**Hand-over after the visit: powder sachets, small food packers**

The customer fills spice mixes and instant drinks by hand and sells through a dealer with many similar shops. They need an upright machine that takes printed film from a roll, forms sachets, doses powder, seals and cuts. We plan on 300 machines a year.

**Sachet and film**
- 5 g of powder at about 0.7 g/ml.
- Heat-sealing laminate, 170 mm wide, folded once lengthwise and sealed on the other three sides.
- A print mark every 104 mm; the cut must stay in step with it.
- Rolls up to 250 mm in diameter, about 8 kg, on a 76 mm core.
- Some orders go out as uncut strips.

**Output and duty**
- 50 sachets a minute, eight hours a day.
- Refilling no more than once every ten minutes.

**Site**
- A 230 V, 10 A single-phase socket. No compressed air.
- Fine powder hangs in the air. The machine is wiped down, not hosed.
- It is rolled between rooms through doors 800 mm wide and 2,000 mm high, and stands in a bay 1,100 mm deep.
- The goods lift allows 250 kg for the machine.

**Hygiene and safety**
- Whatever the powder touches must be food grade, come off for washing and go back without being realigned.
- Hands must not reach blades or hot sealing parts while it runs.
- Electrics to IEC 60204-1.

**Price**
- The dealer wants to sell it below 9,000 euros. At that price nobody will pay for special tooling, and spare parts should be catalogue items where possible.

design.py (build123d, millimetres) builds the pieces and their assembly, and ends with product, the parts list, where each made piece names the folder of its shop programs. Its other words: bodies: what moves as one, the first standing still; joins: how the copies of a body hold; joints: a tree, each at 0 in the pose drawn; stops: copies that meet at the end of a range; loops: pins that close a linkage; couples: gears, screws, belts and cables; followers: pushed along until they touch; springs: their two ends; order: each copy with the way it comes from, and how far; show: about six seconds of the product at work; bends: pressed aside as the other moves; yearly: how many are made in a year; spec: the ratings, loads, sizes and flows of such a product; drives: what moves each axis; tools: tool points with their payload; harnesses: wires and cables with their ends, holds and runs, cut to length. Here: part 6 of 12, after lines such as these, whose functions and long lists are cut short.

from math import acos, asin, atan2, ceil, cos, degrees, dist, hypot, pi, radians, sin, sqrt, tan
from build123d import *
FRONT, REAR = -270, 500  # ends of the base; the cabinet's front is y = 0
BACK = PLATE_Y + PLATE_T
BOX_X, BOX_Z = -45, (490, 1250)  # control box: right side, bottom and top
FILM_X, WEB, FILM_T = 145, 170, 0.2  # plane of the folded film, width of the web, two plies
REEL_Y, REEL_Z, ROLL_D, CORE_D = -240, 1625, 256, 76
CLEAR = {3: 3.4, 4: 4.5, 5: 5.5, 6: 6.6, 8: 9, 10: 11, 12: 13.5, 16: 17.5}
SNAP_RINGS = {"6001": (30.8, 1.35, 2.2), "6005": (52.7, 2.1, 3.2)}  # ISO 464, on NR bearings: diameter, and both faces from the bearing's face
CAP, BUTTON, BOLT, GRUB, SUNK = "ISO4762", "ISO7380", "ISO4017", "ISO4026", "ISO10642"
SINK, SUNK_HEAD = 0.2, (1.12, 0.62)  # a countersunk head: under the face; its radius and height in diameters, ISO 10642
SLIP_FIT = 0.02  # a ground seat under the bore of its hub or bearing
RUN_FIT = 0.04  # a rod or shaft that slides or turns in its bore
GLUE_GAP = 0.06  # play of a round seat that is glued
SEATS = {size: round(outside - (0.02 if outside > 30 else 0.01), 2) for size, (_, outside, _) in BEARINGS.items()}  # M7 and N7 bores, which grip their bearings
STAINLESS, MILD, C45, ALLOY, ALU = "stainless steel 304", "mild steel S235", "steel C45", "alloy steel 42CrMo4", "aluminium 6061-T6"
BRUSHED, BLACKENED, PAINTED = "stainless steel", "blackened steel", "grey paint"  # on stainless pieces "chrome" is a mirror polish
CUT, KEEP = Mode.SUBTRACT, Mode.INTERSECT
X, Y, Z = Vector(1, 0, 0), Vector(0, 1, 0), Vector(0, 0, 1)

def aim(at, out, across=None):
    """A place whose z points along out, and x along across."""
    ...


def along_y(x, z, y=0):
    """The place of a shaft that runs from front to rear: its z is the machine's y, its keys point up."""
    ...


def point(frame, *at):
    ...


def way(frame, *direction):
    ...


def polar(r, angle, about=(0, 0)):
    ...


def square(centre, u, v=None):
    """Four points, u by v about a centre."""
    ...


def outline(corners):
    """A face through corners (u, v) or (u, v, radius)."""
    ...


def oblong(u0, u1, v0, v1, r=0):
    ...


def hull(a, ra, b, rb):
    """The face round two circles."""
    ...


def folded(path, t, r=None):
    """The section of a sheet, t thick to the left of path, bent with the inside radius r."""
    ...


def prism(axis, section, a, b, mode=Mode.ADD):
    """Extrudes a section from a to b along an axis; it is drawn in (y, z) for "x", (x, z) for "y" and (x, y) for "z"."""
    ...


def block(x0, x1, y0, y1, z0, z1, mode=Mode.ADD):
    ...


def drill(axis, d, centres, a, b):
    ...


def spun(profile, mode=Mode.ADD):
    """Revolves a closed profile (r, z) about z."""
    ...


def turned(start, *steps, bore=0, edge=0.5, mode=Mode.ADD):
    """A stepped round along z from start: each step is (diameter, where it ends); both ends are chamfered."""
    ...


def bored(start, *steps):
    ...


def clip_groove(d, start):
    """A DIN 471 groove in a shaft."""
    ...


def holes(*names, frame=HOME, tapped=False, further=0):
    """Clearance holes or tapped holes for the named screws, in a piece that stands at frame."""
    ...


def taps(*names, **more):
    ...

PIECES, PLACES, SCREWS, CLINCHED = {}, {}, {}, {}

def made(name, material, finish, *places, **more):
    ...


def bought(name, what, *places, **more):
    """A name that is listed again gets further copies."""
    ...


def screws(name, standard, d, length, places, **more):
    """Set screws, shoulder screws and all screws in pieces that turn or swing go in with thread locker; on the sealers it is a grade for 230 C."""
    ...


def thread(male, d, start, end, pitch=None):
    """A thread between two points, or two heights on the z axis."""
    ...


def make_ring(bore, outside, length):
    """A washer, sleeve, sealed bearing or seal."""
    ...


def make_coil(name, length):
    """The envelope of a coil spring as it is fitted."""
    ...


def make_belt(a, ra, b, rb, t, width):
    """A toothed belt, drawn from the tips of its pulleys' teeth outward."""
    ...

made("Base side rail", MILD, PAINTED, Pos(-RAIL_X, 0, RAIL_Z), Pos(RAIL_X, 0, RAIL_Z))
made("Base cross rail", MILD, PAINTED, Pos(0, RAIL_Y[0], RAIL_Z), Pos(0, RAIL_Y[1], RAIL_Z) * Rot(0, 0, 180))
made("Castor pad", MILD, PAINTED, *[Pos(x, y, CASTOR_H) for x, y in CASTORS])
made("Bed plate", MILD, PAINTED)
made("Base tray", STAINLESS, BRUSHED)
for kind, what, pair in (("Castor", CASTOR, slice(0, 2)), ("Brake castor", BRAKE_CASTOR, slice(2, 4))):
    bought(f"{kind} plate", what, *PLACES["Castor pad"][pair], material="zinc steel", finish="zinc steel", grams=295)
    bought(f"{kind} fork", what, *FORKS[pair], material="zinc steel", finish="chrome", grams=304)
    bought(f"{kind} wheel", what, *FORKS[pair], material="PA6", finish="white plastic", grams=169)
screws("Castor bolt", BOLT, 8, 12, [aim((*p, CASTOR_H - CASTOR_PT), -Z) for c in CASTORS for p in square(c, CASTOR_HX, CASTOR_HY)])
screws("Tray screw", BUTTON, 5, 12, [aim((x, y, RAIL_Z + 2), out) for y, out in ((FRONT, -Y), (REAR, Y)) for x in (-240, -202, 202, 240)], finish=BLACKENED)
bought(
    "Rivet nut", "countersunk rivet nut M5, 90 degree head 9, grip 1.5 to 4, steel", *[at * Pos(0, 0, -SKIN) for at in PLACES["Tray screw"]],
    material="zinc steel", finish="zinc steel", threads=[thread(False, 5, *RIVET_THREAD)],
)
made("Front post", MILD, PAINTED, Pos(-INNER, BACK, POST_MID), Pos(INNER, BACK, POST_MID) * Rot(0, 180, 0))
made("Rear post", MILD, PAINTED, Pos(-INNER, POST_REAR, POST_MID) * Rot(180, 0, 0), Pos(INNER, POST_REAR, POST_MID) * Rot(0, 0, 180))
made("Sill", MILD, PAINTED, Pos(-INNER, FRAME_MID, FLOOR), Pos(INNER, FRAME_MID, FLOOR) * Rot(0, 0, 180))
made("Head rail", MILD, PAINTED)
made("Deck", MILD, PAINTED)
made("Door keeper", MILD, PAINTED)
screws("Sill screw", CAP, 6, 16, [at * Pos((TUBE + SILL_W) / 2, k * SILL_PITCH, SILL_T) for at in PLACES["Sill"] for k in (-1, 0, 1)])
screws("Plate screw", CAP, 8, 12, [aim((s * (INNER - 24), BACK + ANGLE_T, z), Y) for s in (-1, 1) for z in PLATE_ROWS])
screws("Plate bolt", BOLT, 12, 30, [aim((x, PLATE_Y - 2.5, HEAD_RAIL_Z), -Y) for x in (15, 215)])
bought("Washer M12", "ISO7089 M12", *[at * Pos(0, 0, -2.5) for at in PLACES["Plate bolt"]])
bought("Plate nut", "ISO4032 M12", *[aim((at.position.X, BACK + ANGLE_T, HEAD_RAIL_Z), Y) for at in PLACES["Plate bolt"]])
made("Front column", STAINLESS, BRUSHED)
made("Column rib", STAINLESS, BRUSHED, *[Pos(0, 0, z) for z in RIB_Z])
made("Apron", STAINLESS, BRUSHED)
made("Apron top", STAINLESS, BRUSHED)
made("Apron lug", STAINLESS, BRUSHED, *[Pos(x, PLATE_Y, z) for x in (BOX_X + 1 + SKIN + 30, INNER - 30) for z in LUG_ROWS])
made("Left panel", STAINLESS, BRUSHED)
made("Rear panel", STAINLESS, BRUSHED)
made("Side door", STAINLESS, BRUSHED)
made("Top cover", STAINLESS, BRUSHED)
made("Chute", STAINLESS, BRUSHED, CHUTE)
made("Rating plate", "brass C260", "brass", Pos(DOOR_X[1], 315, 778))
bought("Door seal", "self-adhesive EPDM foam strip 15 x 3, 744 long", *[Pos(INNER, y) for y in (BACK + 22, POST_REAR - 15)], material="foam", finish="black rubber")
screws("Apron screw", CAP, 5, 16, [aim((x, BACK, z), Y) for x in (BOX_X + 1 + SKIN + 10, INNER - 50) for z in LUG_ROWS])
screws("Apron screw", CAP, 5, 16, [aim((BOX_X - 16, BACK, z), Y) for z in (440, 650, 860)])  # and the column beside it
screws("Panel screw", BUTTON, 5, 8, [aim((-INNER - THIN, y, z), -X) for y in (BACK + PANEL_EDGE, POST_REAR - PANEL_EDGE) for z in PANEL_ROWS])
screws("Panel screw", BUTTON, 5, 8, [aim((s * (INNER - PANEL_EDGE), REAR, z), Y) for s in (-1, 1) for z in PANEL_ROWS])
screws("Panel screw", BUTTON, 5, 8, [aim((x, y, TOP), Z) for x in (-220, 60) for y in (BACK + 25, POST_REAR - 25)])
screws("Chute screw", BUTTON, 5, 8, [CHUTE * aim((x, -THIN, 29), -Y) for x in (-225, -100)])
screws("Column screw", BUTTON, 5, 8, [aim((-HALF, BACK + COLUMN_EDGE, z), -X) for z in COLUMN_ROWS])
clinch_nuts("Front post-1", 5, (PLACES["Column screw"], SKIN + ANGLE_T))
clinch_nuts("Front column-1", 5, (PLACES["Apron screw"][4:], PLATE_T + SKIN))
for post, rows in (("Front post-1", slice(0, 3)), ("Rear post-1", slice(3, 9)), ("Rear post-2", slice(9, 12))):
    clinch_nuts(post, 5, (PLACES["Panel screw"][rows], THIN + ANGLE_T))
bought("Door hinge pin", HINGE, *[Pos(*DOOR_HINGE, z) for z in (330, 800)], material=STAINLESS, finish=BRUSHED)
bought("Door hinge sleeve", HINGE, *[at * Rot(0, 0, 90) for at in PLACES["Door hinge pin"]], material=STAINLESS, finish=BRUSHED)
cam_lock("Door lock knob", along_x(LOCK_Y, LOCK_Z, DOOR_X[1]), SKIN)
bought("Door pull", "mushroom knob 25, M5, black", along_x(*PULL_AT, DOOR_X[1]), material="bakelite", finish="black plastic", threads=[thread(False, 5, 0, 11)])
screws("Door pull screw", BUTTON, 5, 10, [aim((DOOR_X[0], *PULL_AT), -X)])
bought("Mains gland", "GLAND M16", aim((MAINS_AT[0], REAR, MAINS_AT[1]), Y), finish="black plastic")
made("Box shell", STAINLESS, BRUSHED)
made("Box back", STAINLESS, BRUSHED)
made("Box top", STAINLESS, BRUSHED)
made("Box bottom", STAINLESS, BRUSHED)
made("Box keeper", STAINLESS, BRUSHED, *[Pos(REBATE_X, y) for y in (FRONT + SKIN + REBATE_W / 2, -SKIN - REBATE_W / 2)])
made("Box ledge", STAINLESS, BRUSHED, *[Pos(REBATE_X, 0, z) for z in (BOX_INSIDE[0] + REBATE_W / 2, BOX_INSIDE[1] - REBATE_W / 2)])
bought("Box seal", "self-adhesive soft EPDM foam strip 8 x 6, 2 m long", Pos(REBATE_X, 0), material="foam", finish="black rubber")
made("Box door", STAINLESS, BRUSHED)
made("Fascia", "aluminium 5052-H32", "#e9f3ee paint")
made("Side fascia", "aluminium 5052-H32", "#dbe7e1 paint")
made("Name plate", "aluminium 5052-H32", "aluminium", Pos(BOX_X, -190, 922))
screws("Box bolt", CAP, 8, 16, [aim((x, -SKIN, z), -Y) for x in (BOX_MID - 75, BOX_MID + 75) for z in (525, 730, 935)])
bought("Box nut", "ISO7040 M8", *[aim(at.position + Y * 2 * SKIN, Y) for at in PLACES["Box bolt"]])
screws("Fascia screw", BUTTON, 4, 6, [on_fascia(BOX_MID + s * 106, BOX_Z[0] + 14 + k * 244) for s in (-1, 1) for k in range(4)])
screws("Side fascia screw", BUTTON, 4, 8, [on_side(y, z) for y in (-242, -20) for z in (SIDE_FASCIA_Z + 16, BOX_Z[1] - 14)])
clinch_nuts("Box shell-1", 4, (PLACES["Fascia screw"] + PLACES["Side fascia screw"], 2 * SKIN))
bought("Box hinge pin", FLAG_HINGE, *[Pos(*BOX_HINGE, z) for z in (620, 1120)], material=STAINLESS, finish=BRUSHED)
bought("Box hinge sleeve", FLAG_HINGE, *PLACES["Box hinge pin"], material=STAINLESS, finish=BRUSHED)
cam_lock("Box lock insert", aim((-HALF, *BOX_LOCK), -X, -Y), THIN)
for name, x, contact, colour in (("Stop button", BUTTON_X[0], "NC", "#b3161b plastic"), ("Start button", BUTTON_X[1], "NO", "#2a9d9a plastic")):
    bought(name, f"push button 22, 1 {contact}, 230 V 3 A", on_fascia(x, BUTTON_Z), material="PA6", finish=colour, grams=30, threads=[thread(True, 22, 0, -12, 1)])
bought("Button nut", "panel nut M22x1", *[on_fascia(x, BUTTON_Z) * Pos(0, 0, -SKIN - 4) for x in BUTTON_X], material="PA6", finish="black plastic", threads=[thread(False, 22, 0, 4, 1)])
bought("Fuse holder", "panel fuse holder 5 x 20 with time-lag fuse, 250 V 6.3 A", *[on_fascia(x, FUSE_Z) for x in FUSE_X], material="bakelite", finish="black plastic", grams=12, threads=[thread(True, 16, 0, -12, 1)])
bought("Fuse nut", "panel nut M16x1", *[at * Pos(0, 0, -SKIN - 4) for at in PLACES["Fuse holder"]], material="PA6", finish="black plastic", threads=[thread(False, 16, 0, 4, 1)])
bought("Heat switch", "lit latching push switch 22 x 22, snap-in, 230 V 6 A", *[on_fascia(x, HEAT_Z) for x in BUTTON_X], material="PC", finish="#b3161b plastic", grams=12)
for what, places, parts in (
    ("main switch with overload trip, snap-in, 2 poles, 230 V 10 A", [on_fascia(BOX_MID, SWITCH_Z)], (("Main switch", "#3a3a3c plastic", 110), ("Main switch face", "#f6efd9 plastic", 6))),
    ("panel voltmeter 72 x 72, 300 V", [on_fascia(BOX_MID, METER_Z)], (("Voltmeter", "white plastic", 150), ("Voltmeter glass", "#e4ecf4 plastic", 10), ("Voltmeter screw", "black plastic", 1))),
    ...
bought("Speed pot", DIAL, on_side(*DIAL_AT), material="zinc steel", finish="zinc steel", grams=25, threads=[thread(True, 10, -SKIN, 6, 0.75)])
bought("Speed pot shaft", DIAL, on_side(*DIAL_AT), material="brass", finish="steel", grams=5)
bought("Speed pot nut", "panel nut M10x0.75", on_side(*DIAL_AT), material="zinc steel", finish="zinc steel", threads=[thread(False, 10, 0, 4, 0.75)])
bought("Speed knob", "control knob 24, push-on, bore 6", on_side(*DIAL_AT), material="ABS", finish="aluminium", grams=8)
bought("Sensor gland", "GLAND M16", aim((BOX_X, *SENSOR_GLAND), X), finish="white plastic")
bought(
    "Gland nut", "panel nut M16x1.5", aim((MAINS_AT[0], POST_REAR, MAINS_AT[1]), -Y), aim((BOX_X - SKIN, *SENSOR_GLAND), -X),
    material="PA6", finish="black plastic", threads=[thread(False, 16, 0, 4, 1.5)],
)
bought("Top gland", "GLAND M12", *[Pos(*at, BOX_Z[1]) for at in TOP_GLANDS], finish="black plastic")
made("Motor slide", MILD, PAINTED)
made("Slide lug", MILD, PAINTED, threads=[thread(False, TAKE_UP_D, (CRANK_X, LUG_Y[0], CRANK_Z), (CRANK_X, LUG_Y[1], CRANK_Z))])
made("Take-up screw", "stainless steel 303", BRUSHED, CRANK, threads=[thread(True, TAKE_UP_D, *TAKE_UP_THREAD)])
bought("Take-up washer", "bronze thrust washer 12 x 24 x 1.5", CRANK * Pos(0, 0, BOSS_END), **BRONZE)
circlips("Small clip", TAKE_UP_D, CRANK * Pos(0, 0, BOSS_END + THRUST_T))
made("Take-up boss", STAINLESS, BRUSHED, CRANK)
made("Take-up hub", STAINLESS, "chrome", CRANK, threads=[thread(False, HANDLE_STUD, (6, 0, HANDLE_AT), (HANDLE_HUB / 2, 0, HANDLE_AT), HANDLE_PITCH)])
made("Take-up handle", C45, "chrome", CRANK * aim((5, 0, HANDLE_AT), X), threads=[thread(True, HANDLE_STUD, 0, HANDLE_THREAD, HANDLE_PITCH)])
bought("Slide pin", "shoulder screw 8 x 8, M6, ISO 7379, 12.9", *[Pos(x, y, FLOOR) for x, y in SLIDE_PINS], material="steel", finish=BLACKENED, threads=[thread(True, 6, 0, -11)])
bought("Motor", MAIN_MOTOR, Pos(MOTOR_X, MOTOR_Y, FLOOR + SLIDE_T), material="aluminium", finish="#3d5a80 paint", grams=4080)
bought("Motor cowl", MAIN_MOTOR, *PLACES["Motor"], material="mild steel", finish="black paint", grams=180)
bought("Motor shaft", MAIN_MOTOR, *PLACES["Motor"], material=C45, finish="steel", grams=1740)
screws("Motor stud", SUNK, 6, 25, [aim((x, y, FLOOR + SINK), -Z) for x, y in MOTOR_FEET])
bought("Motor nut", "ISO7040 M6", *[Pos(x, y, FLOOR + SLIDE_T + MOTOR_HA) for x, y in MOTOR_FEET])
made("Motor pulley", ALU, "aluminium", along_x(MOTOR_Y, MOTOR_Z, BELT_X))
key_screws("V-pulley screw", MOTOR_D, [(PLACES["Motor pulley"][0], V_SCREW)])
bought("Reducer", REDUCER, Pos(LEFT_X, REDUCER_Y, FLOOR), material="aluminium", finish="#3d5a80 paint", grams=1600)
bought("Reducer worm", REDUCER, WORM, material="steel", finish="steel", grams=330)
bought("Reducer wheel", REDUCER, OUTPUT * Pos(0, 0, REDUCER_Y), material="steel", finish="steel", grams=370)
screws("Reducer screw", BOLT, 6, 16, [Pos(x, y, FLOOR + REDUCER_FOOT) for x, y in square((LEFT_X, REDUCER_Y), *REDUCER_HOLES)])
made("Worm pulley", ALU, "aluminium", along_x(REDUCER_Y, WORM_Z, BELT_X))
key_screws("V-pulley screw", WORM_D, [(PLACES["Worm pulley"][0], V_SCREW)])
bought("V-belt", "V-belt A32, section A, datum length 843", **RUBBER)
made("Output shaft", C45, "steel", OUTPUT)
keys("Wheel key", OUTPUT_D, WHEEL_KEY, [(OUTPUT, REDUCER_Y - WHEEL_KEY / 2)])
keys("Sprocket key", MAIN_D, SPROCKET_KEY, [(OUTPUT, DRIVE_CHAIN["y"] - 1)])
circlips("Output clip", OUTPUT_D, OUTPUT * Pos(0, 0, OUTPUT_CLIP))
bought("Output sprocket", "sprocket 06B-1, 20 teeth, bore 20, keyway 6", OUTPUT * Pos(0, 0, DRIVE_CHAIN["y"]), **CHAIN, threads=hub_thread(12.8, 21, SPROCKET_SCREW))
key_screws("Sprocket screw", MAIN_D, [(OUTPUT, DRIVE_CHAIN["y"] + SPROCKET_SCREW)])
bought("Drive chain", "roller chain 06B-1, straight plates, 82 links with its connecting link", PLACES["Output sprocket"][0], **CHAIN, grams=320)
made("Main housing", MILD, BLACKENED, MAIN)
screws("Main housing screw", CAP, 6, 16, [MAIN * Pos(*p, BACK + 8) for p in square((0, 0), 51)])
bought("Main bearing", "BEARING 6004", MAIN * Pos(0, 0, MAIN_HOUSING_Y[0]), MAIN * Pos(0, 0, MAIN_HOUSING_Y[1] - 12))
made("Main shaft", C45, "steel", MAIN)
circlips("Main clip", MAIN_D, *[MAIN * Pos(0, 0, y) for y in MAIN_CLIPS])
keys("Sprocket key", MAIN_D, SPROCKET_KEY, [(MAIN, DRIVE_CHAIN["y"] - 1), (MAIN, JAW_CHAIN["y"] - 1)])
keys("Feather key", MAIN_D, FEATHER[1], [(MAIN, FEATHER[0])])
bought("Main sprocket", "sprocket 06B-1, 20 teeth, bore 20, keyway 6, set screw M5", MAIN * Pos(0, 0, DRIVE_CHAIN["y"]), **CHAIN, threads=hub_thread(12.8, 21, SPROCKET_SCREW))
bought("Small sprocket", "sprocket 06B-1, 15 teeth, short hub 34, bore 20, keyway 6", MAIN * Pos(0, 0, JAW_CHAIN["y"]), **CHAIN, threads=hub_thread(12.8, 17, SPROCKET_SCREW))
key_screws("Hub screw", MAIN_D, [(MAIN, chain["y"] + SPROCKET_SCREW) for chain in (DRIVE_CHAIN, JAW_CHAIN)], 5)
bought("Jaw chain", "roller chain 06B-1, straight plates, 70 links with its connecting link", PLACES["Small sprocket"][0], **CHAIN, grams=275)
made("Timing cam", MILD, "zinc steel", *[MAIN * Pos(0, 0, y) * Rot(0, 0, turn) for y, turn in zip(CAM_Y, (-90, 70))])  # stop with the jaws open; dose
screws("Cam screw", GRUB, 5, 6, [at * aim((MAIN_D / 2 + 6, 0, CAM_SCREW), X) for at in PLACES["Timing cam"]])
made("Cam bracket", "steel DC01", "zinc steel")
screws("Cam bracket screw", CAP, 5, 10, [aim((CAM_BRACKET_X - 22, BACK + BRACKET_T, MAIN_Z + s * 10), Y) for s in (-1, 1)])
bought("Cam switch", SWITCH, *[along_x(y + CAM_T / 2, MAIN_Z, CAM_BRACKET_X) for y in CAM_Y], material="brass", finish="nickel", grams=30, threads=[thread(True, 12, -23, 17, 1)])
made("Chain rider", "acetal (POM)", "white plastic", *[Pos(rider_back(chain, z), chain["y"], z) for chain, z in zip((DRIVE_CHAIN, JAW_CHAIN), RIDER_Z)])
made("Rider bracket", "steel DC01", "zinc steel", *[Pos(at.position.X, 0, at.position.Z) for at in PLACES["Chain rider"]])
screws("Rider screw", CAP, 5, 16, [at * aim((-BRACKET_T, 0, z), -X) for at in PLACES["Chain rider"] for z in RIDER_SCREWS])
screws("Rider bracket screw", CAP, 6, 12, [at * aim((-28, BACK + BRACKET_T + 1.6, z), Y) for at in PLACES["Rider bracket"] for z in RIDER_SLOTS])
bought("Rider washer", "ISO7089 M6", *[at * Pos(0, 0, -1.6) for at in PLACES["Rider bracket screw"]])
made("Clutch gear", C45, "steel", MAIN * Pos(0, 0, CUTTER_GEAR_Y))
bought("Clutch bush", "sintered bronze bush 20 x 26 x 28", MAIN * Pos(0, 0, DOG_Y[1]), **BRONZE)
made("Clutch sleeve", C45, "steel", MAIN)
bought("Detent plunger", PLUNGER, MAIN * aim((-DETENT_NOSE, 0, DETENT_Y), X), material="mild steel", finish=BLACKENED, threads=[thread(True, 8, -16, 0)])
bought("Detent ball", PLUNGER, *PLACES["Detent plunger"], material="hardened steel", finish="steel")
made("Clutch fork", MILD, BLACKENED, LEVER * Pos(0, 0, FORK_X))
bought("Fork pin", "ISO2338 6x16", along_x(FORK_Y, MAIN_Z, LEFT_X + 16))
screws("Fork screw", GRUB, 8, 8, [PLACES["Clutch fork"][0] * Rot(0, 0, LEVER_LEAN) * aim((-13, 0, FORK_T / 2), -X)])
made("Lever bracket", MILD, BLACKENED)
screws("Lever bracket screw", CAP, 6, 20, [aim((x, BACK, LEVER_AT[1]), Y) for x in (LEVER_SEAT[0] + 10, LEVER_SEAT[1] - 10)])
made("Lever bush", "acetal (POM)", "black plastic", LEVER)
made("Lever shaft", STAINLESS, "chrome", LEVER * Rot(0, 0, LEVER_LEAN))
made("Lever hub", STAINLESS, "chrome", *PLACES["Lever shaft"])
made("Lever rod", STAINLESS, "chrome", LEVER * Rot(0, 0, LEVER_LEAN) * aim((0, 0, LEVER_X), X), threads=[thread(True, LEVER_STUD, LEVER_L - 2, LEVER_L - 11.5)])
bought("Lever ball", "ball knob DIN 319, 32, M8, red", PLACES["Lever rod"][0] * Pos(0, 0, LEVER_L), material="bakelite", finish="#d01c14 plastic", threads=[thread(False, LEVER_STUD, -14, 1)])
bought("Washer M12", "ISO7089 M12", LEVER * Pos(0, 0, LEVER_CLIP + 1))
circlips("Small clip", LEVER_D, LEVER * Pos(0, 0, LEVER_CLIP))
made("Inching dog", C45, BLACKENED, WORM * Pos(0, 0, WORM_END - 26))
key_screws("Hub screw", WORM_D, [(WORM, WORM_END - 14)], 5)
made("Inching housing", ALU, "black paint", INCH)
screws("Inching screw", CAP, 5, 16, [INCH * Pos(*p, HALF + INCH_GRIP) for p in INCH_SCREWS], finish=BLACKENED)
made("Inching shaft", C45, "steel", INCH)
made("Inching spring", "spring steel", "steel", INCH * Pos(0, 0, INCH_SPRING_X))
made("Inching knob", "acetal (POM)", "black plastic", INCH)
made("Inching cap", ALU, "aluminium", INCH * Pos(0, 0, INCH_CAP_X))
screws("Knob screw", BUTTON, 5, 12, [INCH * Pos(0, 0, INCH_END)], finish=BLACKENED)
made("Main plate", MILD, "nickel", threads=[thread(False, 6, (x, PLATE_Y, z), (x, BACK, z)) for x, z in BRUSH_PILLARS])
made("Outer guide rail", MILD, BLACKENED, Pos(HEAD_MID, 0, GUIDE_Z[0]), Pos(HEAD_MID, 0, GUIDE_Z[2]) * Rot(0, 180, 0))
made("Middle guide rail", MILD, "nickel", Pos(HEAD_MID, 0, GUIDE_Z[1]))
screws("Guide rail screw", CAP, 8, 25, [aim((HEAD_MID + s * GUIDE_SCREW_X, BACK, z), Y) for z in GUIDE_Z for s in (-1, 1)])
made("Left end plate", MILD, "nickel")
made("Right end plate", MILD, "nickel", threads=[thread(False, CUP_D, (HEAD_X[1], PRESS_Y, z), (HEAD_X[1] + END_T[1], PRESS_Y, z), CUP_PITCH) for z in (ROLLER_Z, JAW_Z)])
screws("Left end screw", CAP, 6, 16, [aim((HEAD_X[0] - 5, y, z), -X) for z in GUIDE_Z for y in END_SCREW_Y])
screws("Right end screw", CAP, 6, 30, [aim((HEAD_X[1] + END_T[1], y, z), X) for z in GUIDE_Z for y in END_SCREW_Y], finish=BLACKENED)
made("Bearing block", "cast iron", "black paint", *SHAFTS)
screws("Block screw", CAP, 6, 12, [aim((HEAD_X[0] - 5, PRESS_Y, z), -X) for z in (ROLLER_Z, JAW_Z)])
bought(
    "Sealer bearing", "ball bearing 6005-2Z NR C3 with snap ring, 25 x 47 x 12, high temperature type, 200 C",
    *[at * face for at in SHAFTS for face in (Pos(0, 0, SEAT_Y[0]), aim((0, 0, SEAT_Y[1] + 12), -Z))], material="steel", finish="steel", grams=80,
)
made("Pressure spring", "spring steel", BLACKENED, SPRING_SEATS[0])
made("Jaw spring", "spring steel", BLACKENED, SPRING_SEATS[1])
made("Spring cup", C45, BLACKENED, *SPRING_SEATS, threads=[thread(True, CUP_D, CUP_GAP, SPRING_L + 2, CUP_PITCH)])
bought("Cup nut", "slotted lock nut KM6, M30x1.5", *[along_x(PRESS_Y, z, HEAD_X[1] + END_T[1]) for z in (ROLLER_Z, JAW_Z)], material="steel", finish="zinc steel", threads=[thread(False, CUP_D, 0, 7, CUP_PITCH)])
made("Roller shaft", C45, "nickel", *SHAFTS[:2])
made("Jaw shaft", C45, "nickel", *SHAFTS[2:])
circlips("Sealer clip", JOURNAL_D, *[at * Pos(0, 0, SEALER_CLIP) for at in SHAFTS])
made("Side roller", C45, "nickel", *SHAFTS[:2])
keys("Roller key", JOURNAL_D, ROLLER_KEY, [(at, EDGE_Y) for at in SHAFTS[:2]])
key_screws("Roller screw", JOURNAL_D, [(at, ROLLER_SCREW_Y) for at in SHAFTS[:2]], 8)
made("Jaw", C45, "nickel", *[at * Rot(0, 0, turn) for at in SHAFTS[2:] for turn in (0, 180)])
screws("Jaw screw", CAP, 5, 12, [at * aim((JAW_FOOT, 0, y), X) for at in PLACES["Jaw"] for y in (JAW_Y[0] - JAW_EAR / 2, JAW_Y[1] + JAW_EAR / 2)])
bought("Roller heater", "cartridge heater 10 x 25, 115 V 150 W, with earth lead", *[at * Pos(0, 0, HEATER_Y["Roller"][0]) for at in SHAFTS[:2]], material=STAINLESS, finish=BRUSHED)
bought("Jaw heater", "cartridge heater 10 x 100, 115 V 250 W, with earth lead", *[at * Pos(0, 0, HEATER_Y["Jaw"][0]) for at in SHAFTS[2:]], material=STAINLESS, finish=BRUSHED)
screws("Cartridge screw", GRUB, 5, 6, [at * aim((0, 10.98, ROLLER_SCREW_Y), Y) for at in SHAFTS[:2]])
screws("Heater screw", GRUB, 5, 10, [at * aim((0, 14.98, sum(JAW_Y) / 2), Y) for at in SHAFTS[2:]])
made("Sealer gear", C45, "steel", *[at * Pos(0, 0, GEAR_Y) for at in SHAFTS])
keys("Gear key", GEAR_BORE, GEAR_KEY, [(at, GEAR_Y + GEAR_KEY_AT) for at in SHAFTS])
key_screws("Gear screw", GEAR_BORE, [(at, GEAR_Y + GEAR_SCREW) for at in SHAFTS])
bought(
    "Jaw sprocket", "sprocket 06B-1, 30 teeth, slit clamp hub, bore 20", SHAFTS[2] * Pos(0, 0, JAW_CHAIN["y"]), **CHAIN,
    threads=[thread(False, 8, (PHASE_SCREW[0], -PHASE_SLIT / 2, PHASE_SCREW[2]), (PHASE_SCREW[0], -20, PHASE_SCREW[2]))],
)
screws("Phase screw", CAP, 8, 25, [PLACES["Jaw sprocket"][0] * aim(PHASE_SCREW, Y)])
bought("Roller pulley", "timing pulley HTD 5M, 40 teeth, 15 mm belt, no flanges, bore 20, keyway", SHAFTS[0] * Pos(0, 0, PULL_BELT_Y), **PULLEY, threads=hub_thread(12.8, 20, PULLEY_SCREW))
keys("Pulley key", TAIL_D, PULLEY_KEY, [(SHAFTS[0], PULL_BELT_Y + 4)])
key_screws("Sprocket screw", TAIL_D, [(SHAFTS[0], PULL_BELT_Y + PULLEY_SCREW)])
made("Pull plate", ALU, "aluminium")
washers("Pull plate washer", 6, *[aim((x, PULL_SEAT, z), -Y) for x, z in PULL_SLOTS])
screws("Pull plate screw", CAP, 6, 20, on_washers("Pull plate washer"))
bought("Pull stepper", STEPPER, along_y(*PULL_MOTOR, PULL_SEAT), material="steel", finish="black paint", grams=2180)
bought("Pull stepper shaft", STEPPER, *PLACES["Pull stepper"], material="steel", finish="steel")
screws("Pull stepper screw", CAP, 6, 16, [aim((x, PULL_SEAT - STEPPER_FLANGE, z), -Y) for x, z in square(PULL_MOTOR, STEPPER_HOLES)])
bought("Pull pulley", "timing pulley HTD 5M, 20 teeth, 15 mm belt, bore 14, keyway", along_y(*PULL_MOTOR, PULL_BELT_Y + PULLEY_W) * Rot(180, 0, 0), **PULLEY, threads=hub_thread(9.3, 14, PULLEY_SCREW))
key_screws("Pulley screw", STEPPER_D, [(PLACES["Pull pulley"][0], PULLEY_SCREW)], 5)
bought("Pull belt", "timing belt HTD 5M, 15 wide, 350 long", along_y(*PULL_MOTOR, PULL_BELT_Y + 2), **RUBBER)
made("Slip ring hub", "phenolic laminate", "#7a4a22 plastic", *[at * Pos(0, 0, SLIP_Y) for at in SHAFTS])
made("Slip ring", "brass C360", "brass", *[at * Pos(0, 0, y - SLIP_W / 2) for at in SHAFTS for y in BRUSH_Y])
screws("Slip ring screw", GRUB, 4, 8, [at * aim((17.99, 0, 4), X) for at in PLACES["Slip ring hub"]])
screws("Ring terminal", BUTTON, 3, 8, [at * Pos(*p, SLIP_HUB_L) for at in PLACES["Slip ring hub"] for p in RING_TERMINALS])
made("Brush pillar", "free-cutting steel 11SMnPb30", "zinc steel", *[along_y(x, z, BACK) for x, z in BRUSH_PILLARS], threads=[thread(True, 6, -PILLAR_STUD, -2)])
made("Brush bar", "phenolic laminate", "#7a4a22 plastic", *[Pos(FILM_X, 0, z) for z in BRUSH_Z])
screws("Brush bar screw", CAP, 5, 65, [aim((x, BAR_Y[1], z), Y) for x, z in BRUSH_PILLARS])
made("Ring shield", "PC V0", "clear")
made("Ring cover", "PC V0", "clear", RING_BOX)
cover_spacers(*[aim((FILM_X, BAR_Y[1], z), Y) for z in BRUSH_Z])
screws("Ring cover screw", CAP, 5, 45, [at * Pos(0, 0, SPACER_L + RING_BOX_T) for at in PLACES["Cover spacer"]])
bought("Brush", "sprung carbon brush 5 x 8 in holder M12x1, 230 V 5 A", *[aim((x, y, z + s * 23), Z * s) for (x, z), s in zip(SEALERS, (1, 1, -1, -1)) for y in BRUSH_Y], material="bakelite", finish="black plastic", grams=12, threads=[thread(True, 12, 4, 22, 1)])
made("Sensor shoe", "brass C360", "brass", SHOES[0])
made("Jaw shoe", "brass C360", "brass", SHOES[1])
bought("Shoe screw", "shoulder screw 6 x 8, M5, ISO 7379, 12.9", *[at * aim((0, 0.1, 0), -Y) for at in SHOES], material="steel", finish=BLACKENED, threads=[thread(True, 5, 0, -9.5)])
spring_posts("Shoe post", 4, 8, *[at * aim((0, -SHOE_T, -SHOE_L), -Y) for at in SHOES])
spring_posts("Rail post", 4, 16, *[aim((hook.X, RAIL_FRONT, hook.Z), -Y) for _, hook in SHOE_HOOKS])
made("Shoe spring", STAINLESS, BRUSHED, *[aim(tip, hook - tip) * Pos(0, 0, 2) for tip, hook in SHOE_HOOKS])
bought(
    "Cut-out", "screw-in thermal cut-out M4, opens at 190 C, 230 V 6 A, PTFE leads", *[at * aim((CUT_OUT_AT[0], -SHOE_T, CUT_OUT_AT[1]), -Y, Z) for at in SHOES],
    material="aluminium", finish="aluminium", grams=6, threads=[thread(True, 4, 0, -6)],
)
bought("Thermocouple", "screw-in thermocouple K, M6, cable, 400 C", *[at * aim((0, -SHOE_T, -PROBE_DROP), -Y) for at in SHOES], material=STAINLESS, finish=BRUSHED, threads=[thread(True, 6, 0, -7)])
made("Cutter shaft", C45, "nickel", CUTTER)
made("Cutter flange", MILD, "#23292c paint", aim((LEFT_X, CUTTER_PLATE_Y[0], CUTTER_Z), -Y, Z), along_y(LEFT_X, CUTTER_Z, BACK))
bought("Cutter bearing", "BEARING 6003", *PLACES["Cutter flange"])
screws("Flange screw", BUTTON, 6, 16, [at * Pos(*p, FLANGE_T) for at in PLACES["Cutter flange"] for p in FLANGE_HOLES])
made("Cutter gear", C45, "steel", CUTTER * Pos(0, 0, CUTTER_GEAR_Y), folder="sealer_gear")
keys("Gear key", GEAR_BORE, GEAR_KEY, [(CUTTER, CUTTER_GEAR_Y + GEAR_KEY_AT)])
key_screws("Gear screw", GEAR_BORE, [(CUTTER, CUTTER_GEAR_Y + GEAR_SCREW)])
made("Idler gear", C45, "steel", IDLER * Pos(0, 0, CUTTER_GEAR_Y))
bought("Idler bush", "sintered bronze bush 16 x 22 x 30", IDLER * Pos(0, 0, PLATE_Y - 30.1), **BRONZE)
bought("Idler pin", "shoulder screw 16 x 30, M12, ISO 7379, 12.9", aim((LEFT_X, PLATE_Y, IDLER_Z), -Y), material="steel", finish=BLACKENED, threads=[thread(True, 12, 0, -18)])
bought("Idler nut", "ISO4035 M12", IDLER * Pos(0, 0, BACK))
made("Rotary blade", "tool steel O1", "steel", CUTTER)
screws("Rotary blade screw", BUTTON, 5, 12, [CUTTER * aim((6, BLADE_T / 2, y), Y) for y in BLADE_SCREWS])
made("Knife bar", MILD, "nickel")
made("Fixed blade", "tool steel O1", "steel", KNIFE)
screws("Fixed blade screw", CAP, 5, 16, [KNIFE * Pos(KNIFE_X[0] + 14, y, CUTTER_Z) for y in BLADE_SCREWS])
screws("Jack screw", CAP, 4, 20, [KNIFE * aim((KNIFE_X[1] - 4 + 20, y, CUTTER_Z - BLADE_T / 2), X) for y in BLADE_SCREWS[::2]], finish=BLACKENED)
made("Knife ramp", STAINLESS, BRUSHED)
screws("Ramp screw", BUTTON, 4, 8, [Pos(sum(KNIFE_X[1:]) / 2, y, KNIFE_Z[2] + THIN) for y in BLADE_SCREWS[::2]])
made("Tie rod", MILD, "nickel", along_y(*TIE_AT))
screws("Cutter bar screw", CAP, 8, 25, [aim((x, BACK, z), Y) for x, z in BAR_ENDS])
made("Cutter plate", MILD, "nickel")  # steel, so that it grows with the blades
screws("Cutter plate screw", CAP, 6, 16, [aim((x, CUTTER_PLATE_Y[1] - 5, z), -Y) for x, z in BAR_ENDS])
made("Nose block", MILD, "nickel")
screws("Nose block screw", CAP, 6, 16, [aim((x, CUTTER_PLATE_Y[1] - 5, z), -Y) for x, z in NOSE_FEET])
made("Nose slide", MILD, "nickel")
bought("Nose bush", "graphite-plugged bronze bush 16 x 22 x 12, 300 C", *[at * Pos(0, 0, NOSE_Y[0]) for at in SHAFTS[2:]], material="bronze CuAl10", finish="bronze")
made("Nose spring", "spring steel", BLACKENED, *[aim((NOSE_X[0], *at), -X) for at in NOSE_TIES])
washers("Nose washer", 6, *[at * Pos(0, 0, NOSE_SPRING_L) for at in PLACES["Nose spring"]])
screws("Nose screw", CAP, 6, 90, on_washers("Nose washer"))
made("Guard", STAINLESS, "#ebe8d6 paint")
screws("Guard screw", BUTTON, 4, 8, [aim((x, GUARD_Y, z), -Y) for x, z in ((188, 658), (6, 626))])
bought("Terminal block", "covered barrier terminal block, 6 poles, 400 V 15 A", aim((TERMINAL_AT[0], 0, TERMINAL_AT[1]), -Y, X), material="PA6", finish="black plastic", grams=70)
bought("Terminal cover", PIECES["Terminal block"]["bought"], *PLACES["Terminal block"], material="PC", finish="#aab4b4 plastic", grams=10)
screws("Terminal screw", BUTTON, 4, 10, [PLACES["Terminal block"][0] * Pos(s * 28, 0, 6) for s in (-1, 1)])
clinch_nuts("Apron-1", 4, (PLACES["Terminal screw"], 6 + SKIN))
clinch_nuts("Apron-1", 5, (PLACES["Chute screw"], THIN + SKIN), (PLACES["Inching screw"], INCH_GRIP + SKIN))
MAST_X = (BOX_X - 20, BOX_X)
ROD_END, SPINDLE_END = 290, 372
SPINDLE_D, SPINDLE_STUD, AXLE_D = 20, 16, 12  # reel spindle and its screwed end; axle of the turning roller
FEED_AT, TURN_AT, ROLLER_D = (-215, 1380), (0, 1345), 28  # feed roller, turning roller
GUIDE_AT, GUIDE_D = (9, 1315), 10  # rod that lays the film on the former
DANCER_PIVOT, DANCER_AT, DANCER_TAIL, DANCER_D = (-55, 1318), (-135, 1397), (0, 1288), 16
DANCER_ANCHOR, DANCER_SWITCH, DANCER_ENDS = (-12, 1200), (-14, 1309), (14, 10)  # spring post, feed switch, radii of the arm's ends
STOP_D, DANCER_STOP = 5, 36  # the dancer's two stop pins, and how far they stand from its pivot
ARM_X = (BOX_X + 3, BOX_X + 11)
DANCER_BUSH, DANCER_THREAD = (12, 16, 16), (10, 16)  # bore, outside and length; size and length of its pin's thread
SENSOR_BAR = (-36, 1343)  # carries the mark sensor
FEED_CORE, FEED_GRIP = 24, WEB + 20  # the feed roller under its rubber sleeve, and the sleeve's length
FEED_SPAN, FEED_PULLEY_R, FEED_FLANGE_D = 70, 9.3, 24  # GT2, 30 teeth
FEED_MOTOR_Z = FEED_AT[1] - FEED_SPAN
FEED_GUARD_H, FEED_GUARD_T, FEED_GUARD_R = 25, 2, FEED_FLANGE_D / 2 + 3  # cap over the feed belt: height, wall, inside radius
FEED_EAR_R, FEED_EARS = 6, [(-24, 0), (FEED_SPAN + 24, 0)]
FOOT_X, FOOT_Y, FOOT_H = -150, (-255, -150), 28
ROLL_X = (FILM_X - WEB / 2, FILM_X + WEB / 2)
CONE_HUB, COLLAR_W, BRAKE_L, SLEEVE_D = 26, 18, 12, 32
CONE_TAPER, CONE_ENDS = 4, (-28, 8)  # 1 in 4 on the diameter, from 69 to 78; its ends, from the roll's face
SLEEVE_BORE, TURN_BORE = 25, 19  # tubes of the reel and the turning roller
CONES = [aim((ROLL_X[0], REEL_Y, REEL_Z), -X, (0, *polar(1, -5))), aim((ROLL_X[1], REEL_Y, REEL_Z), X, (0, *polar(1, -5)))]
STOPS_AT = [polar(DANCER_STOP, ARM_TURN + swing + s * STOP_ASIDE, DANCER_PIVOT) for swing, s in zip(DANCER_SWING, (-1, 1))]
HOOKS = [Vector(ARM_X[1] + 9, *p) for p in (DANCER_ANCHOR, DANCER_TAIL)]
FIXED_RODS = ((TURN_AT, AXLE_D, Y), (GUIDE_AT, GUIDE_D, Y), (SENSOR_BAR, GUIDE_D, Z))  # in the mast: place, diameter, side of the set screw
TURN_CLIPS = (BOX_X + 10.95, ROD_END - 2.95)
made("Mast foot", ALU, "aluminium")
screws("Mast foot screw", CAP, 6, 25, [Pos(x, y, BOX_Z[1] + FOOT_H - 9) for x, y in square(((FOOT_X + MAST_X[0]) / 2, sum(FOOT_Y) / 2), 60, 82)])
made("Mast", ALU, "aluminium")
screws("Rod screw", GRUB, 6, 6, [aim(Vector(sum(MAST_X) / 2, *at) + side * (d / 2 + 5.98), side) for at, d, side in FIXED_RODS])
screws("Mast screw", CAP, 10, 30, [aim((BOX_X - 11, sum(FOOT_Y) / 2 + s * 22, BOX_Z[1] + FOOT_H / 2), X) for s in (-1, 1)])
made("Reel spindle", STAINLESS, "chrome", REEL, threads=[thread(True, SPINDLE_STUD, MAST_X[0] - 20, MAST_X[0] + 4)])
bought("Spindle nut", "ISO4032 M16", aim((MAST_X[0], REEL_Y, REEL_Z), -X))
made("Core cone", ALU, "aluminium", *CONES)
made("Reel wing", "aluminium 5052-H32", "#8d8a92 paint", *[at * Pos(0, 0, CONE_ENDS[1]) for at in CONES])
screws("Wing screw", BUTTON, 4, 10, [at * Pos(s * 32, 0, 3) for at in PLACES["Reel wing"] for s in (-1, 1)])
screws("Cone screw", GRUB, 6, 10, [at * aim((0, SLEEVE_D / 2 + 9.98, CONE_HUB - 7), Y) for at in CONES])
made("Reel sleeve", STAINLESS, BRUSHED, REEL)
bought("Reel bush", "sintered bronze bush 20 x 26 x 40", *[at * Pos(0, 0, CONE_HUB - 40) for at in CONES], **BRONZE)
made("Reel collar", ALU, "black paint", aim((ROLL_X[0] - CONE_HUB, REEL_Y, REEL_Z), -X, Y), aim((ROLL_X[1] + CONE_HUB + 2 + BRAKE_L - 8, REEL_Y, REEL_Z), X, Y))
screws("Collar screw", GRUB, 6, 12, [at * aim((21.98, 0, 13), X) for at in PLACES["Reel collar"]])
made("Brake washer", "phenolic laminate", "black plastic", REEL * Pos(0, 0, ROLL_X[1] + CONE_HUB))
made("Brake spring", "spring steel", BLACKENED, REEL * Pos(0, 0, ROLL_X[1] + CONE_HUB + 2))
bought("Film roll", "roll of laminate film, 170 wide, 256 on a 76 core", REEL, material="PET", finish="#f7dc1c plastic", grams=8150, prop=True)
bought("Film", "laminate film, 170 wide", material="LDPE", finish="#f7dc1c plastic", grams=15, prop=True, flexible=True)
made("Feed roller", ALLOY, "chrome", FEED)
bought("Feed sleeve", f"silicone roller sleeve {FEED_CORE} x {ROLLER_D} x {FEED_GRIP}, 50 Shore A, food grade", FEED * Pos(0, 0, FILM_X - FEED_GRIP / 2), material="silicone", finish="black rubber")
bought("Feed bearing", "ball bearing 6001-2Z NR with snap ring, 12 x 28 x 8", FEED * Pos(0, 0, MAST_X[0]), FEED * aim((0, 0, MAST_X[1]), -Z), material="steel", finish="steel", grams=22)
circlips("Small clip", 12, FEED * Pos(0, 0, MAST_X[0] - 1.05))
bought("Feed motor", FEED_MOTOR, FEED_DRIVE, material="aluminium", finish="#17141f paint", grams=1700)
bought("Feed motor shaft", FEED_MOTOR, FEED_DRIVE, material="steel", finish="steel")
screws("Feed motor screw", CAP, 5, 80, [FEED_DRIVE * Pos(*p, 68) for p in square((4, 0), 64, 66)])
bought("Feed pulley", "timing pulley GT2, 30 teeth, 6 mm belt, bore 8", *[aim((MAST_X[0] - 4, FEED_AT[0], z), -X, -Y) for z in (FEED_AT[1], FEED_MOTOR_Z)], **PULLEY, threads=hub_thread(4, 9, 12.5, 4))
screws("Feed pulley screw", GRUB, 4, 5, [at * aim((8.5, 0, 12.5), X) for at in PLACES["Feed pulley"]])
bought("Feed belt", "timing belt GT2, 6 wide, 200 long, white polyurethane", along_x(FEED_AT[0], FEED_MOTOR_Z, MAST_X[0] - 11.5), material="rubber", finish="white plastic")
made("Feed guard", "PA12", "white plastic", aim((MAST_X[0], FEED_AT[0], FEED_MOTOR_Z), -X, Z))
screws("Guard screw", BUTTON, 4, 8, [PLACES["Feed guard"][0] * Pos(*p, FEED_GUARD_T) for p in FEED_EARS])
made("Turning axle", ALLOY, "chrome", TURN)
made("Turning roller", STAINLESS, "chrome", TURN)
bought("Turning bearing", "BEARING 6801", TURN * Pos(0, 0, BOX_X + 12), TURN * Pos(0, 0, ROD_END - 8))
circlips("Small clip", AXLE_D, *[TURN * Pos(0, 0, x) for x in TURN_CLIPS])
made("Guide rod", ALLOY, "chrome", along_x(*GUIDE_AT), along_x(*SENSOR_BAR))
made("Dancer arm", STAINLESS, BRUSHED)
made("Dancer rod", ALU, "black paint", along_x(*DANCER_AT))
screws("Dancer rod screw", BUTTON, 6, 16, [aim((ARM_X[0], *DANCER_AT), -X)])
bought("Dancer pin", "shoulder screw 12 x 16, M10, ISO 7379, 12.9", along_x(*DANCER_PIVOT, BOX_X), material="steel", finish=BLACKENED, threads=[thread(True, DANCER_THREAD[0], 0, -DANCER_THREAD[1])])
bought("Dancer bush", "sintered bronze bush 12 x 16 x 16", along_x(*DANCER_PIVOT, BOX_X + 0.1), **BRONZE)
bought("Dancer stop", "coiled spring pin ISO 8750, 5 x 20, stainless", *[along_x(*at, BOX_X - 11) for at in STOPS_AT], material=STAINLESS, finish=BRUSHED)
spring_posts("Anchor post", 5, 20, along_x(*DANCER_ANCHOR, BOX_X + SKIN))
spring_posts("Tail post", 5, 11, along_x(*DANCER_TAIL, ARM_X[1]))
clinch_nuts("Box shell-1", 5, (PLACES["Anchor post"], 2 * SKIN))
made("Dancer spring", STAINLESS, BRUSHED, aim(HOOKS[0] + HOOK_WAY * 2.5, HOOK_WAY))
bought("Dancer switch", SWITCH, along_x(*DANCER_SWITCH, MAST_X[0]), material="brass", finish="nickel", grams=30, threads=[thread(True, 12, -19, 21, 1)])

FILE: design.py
def make_mast_foot():
    top = BOX_Z[1] + FOOT_H
    with BuildPart() as foot:
        block(FOOT_X, MAST_X[0], *FOOT_Y, BOX_Z[1], top)
        holes("Mast foot screw")
        drill("z", 11, [(at.position.X, at.position.Y) for at in PLACES["Mast foot screw"]], top - 9, top)
        taps("Mast screw")
    return foot.part


def make_mast():
    low, top = BOX_Z[1], REEL_Z + 33
    with BuildPart() as mast:
        prism("x", [(FRONT, low), (-110, low), (-70, 1282, 20), (22, 1282, 8), (22, 1364, 8), (-158, 1364, 15), (REEL_Y + 32, top, 24), (FRONT, top, 24)], *MAST_X)
        drill("x", SPINDLE_STUD + SLIP_FIT, [(REEL_Y, REEL_Z)], *MAST_X)
        drill("x", SEATS["6001"], [FEED_AT], *MAST_X)  # housing seat 6001
        ring = SNAP_RINGS["6001"][2]
        for x in (MAST_X[0], MAST_X[1] - ring):
            drill("x", 32, [FEED_AT], x, x + ring)
        for at, d, *_ in (*FIXED_RODS, ((FEED_AT[0], FEED_MOTOR_Z), 14), (DANCER_PIVOT, DANCER_THREAD[0]), *[(at, STOP_D) for at in STOPS_AT], (DANCER_SWITCH, 12)):
            drill("x", d, [at], *MAST_X)
        holes("Mast screw")
        taps("Guard screw")
        drill("x", 17.5, [(at.position.Y, at.position.Z) for at in PLACES["Mast screw"]], BOX_X - 11, BOX_X)
        drill("x", 5, [(at.position.Y, at.position.Z) for at in PLACES["Feed motor screw"]], *MAST_X)
        add([Solid.make_cylinder(3, 25, Plane((sum(MAST_X) / 2, *at), z_dir=side)) for at, _, side in FIXED_RODS], mode=CUT)
    return mast.part


def make_reel_spindle():
    with BuildPart() as spindle:
        turned(MAST_X[0] - 20, (SPINDLE_STUD, BOX_X), (28, BOX_X + 10), (SPINDLE_D - RUN_FIT, SPINDLE_END), edge=2)
    return spindle.part


def make_core_cone():
    with BuildPart() as cone:
        spun([(0, CONE_ENDS[0]), *[((CORE_D + z / CONE_TAPER) / 2, z) for z in CONE_ENDS], (27, CONE_ENDS[1]), (27, CONE_HUB, 1), (0, CONE_HUB)])  # wedges in a 76 core
        bored(CONE_ENDS[0], (SLEEVE_D, CONE_HUB))
        taps("Wing screw", frame=CONES[0])
        drill("y", 6, [(0, CONE_HUB - 7)], 0, 28)
    return cone.part


def make_reel_sleeve():
    with BuildPart() as sleeve:
        turned(ROLL_X[0] - CONE_HUB, (SLEEVE_D - RUN_FIT, ROLL_X[1] + CONE_HUB))
        bored(ROLL_X[0] - CONE_HUB, (26, ROLL_X[0] - CONE_HUB + 40.5), (SLEEVE_BORE, ROLL_X[1] + CONE_HUB - 40.5), (26, ROLL_X[1] + CONE_HUB))
    return sleeve.part

def make_reel_wing():
    with BuildPart() as wing:
        prism("z", [(-175, 0, 12), (0, -56, 60), (175, 0, 12), (0, 56, 60)], 0, 3)
        bored(0, (54.4, 3))
        holes("Wing screw", frame=PLACES["Reel wing"][0])
    return wing.part


def make_reel_collar():
    with BuildPart() as collar:
        turned(0, (44, COLLAR_W), edge=1)
        bored(0, (29, 8), (SPINDLE_D, COLLAR_W))
        drill("x", 6, [(0, 13)], 0, 23)
    return collar.part


def make_brake_washer():
    return make_ring(SPINDLE_D + 0.3, 50, 2)


def make_brake_spring():
    return make_coil("Brake spring", BRAKE_L)


def make_film_roll():
    with BuildPart() as roll:
        turned(ROLL_X[0], (ROLL_D, ROLL_X[1]), bore=CORE_D, edge=0)
    return roll.part


def make_feed_roller():
    with BuildPart() as roller:
        turned(MAST_X[0] - 20, (7.98, MAST_X[0] - 4), (12, BOX_X), (16, BOX_X + 3), (FEED_CORE - GLUE_GAP, ROD_END))  # shaft seat 6001
        clip_groove(12, MAST_X[0] - 1.05)
        block(-4, 4, 3.5, 5, MAST_X[0] - 20, MAST_X[0] - 8, CUT)
    return roller.part


def make_feed_motor():
    with BuildPart() as case:
        prism("z", oblong(-48, 48, -43, 43, 8), 0, 68)
        turned(68, (40, 72), (22, 76), edge=0)
        add(aim((2, 43, 34), Y) * make_round_motor(70, 105))
        bored(0, (8.05, 60))
        drill("z", CLEAR[5], square((4, 0), 64, 66), 0, 68)
    return case.part


def make_round_motor(d, length):
    """The stator and end shield of a small induction motor, standing on z = 0."""
    r = d / 2
    with BuildPart() as motor:
        spun([(0, 0), (r - 2, 0), (r - 2, length - 30), (r, length - 30), (r, length - 3, 6), (0.62 * r, length - 3), (0.58 * r, length), (0, length)])
    return motor.part


def make_feed_motor_shaft():
    with BuildPart() as shaft:
        turned(-40, (7.98, 59.9))
        block(-4, 4, 3.5, 5, -40, -24, CUT)
    return shaft.part


def make_feed_pulley():
    with BuildPart() as pulley:
        turned(0, (FEED_FLANGE_D, 1), (2 * FEED_PULLEY_R, 8), (FEED_FLANGE_D, 9), (18, 16), bore=8, edge=0)
        drill("z", 1.1, [polar(FEED_PULLEY_R - 0.2, 12 * k) for k in range(30)], 1, 8)
        drill("x", 4, [(0, 12.5)], 0, 10)
    return pulley.part


def make_feed_belt():
    return make_belt((0, 0), FEED_PULLEY_R, (FEED_SPAN, 0), FEED_PULLEY_R, 0.8, 6)


def make_feed_guard():
    with BuildPart() as guard:
        prism("z", hull(FEED_EARS[0], FEED_EAR_R, FEED_EARS[1], FEED_EAR_R), 0, FEED_GUARD_T)
        for r, top, mode in ((FEED_GUARD_R + FEED_GUARD_T, FEED_GUARD_H, Mode.ADD), (FEED_GUARD_R, FEED_GUARD_H - FEED_GUARD_T, CUT)):
            cap = Solid.extrude(hull((0, 0), r, (FEED_SPAN, 0), r), Z * top)
            add(cap.fillet(r - FEED_GUARD_R + 2, cap.edges().group_by(Axis.Z)[-1]), mode=mode)
        drill("z", CLEAR[4], FEED_EARS, 0, FEED_GUARD_T)
    return guard.part


def make_turning_axle():
    with BuildPart() as axle:
        turned(MAST_X[0], (AXLE_D - RUN_FIT, ROD_END))
        for x in TURN_CLIPS:
            clip_groove(AXLE_D, x)
    return axle.part


def make_turning_roller():
    with BuildPart() as roller:
        turned(BOX_X + 12, (ROLLER_D, ROD_END - 3))
        bored(BOX_X + 12, (SEATS["6801"], BOX_X + 17), (TURN_BORE, ROD_END - 8), (SEATS["6801"], ROD_END - 3))  # housing seat 6801
    return roller.part


def make_guide_rod():
    with BuildPart() as rod:
        turned(MAST_X[0], (GUIDE_D - RUN_FIT, ROD_END))
    return rod.part


def make_dancer_arm():
    with BuildPart() as arm:
        prism("x", hull(DANCER_PIVOT, DANCER_ENDS[0], DANCER_AT, DANCER_ENDS[1]), *ARM_X)
        prism("x", hull(DANCER_PIVOT, 10, DANCER_TAIL, 7), *ARM_X)
        for at, d in ((DANCER_PIVOT, DANCER_BUSH[1]), (DANCER_AT, CLEAR[6]), (DANCER_TAIL, 5)):
            drill("x", d, [at], *ARM_X)
    return arm.part


def make_dancer_rod():
    with BuildPart() as rod:
        turned(ARM_X[1], (DANCER_D, ROD_END - 20))
        taps("Dancer rod screw", frame=PLACES["Dancer rod"][0])
    return rod.part


def make_dancer_spring():
    return make_coil("Dancer spring", (HOOKS[1] - HOOKS[0]).length - 5)


# ================================================================ former and film
POST_X, POST_Y, POST_D, POST_FOOT, POST_TOP = (-14, 264), 48, 14, 875, 1240
STRAP_Z, EAR_Z, STRAP_W, STRAP_T, STRAP_Y = 1222, 1025, 20, 3, -22
CLAMP_Y, CLAMP_OFFSET = POST_Y - 12, 22  # front of the post clamps; post to knob
KNOB_X = (POST_X[0] + CLAMP_OFFSET, POST_X[1] - CLAMP_OFFSET)
FORMER_Z, FORMER_T, FORMER_LEAN, NOSE_W, WING_Y = (903, 1300), 1, 14.8, 16, -4
COLLAR_Z, COLLAR_R = (905, 925), 19
PLY = FILM_T / 2
FILM_KINK = polar(GUIDE_D / 2, -FORMER_LEAN, GUIDE_AT)
FORMER = Pos(FILM_X, *FILM_KINK) * Rot(-FORMER_LEAN, 0, 0)  # the film's front face is its y = 0, and runs down from z = 0
FORMER_L = (FILM_KINK[1] - FORMER_Z[0]) / cos(radians(FORMER_LEAN))
EYE = FORMER * aim((5 - WEB / 2, -14, -10), -Y, -Z)  # the mark sensor looks at the printed face, 10 away, where the former backs the web's edge
EYE_BAR, EYE_HOLES = point(EYE.inverse(), 0, *SENSOR_BAR), [(-18.5, 34), (18.5, 34)]
SPOUT = [(WING_Y, 1003), (-50, FORMER_Z[0] + 1)]  # a plate between the wings leads the dose forward into the pouch, 22 clear of the side seam
SPOUT_PLATE = aim((FILM_X, *SPOUT[1]), X.cross(Vector(0, *SPOUT[1]) - Vector(0, *SPOUT[0])), -X)

made("Post foot", "stainless steel 303", "black paint", *[along_y(x, POST_FOOT) for x in POST_X])
screws("Post foot screw", SUNK, 8, 25, [aim((x, BACK - SINK, POST_FOOT), Y) for x in POST_X])
screws("Post screw", GRUB, 8, 8, [aim((x, POST_Y - POST_D / 2 - 7.98, POST_FOOT), -Y) for x in POST_X])
made("Former post", STAINLESS, "chrome", *[Pos(x, POST_Y, 0) for x in POST_X])
made("Post clamp", ALU, "aluminium", *[Pos(x, POST_Y, z) * Rot(0, turn, 0) for z in (EAR_Z, STRAP_Z) for x, turn in zip(POST_X, (0, 180))])
screws("Clamp screw", GRUB, 6, 8, [at * aim((0, POST_D / 2 + 7.98, 0), Y) for at in PLACES["Post clamp"]])
bought("Former knob", "fluted thumb screw M6 x 16, black", *[aim((x, CLAMP_Y - STRAP_T, z), -Y) for z in (EAR_Z, STRAP_Z) for x in KNOB_X], material="PA6", finish="black plastic", grams=12, threads=[thread(True, 6, 0, -16)])
made("Film strap", STAINLESS, BRUSHED)
made("Left former", STAINLESS, "chrome")
made("Right former", STAINLESS, "chrome")
made("Left ear", STAINLESS, BRUSHED)
made("Right ear", STAINLESS, BRUSHED)
made("Former collar", STAINLESS, "chrome")
made("Collar bridge", STAINLESS, "chrome")
made("Fill spout", STAINLESS, "chrome", SPOUT_PLATE)
made("Eye holder", ALU, "aluminium", EYE)
screws("Holder screw", GRUB, 5, 6, [EYE * Pos(EYE_BAR.X, 0, EYE_BAR.Z + 10.98)])
bought("Mark sensor", "print mark sensor 15.6 x 48.5 x 42, 10 mm, PNP 24 V", EYE, material="ABS", finish="#8c9094 plastic", grams=60)
screws("Sensor screw", CAP, 4, 25, [EYE * aim((15.6, *at), X) for at in EYE_HOLES])


def trough(inset, t, radius, side):
    """The right half of the tapered channel that folds the web, inset from the film's outside and cut to the outline side (y, z)."""
    taper = degrees(atan2((WEB - NOSE_W) / 2, FORMER_L))
    edge = FORMER * Pos(WEB / 2, 0, 0) * Rot(0, taper, 0)
    with BuildPart() as channel:
        section = folded([(-WEB, inset), (-inset, inset), (-inset, 160)], t, radius)
        extrude(edge * Pos(0, 0, 40) * outline(section), amount=FORMER_L + 80, dir=way(edge, 0, 0, -1))
        prism("x", side, FILM_X, FILM_X + WEB, KEEP)
    return channel.part


def wing_x(y, z):
    """Half the width of the folded web at a place on its wings."""
    return WEB / 2 + (FORMER.inverse() * Pos(FILM_X, y, z)).position.Z * (WEB - NOSE_W) / 2 / FORMER_L


def make_right_former():
    (low, top), ear = FORMER_Z, CLAMP_Y - STRAP_T
    tab = [(WING_Y, EAR_Z - 25), (ear, EAR_Z - 10), (ear, EAR_Z + 10), (WING_Y, EAR_Z + 25)]
    return trough(0.3, FORMER_T, 3, [(-120, low), (WING_Y, low), *tab, (WING_Y, 1150), (26, top - 4), (26, top), (-120, top)])


def make_left_former():
    with BuildPart() as half:  # two halves, welded under the film
        add(make_right_former().mirror(Plane.YZ.offset(FILM_X)))
    return half.part


def tangent(a, ra, b, rb):
    """The angle of the normal to a line that touches two circles; a negative radius lies on its other side."""
    return degrees(atan2(b[1] - a[1], b[0] - a[0])) - degrees(acos((ra - rb) / hypot(b[0] - a[0], b[1] - a[1])))
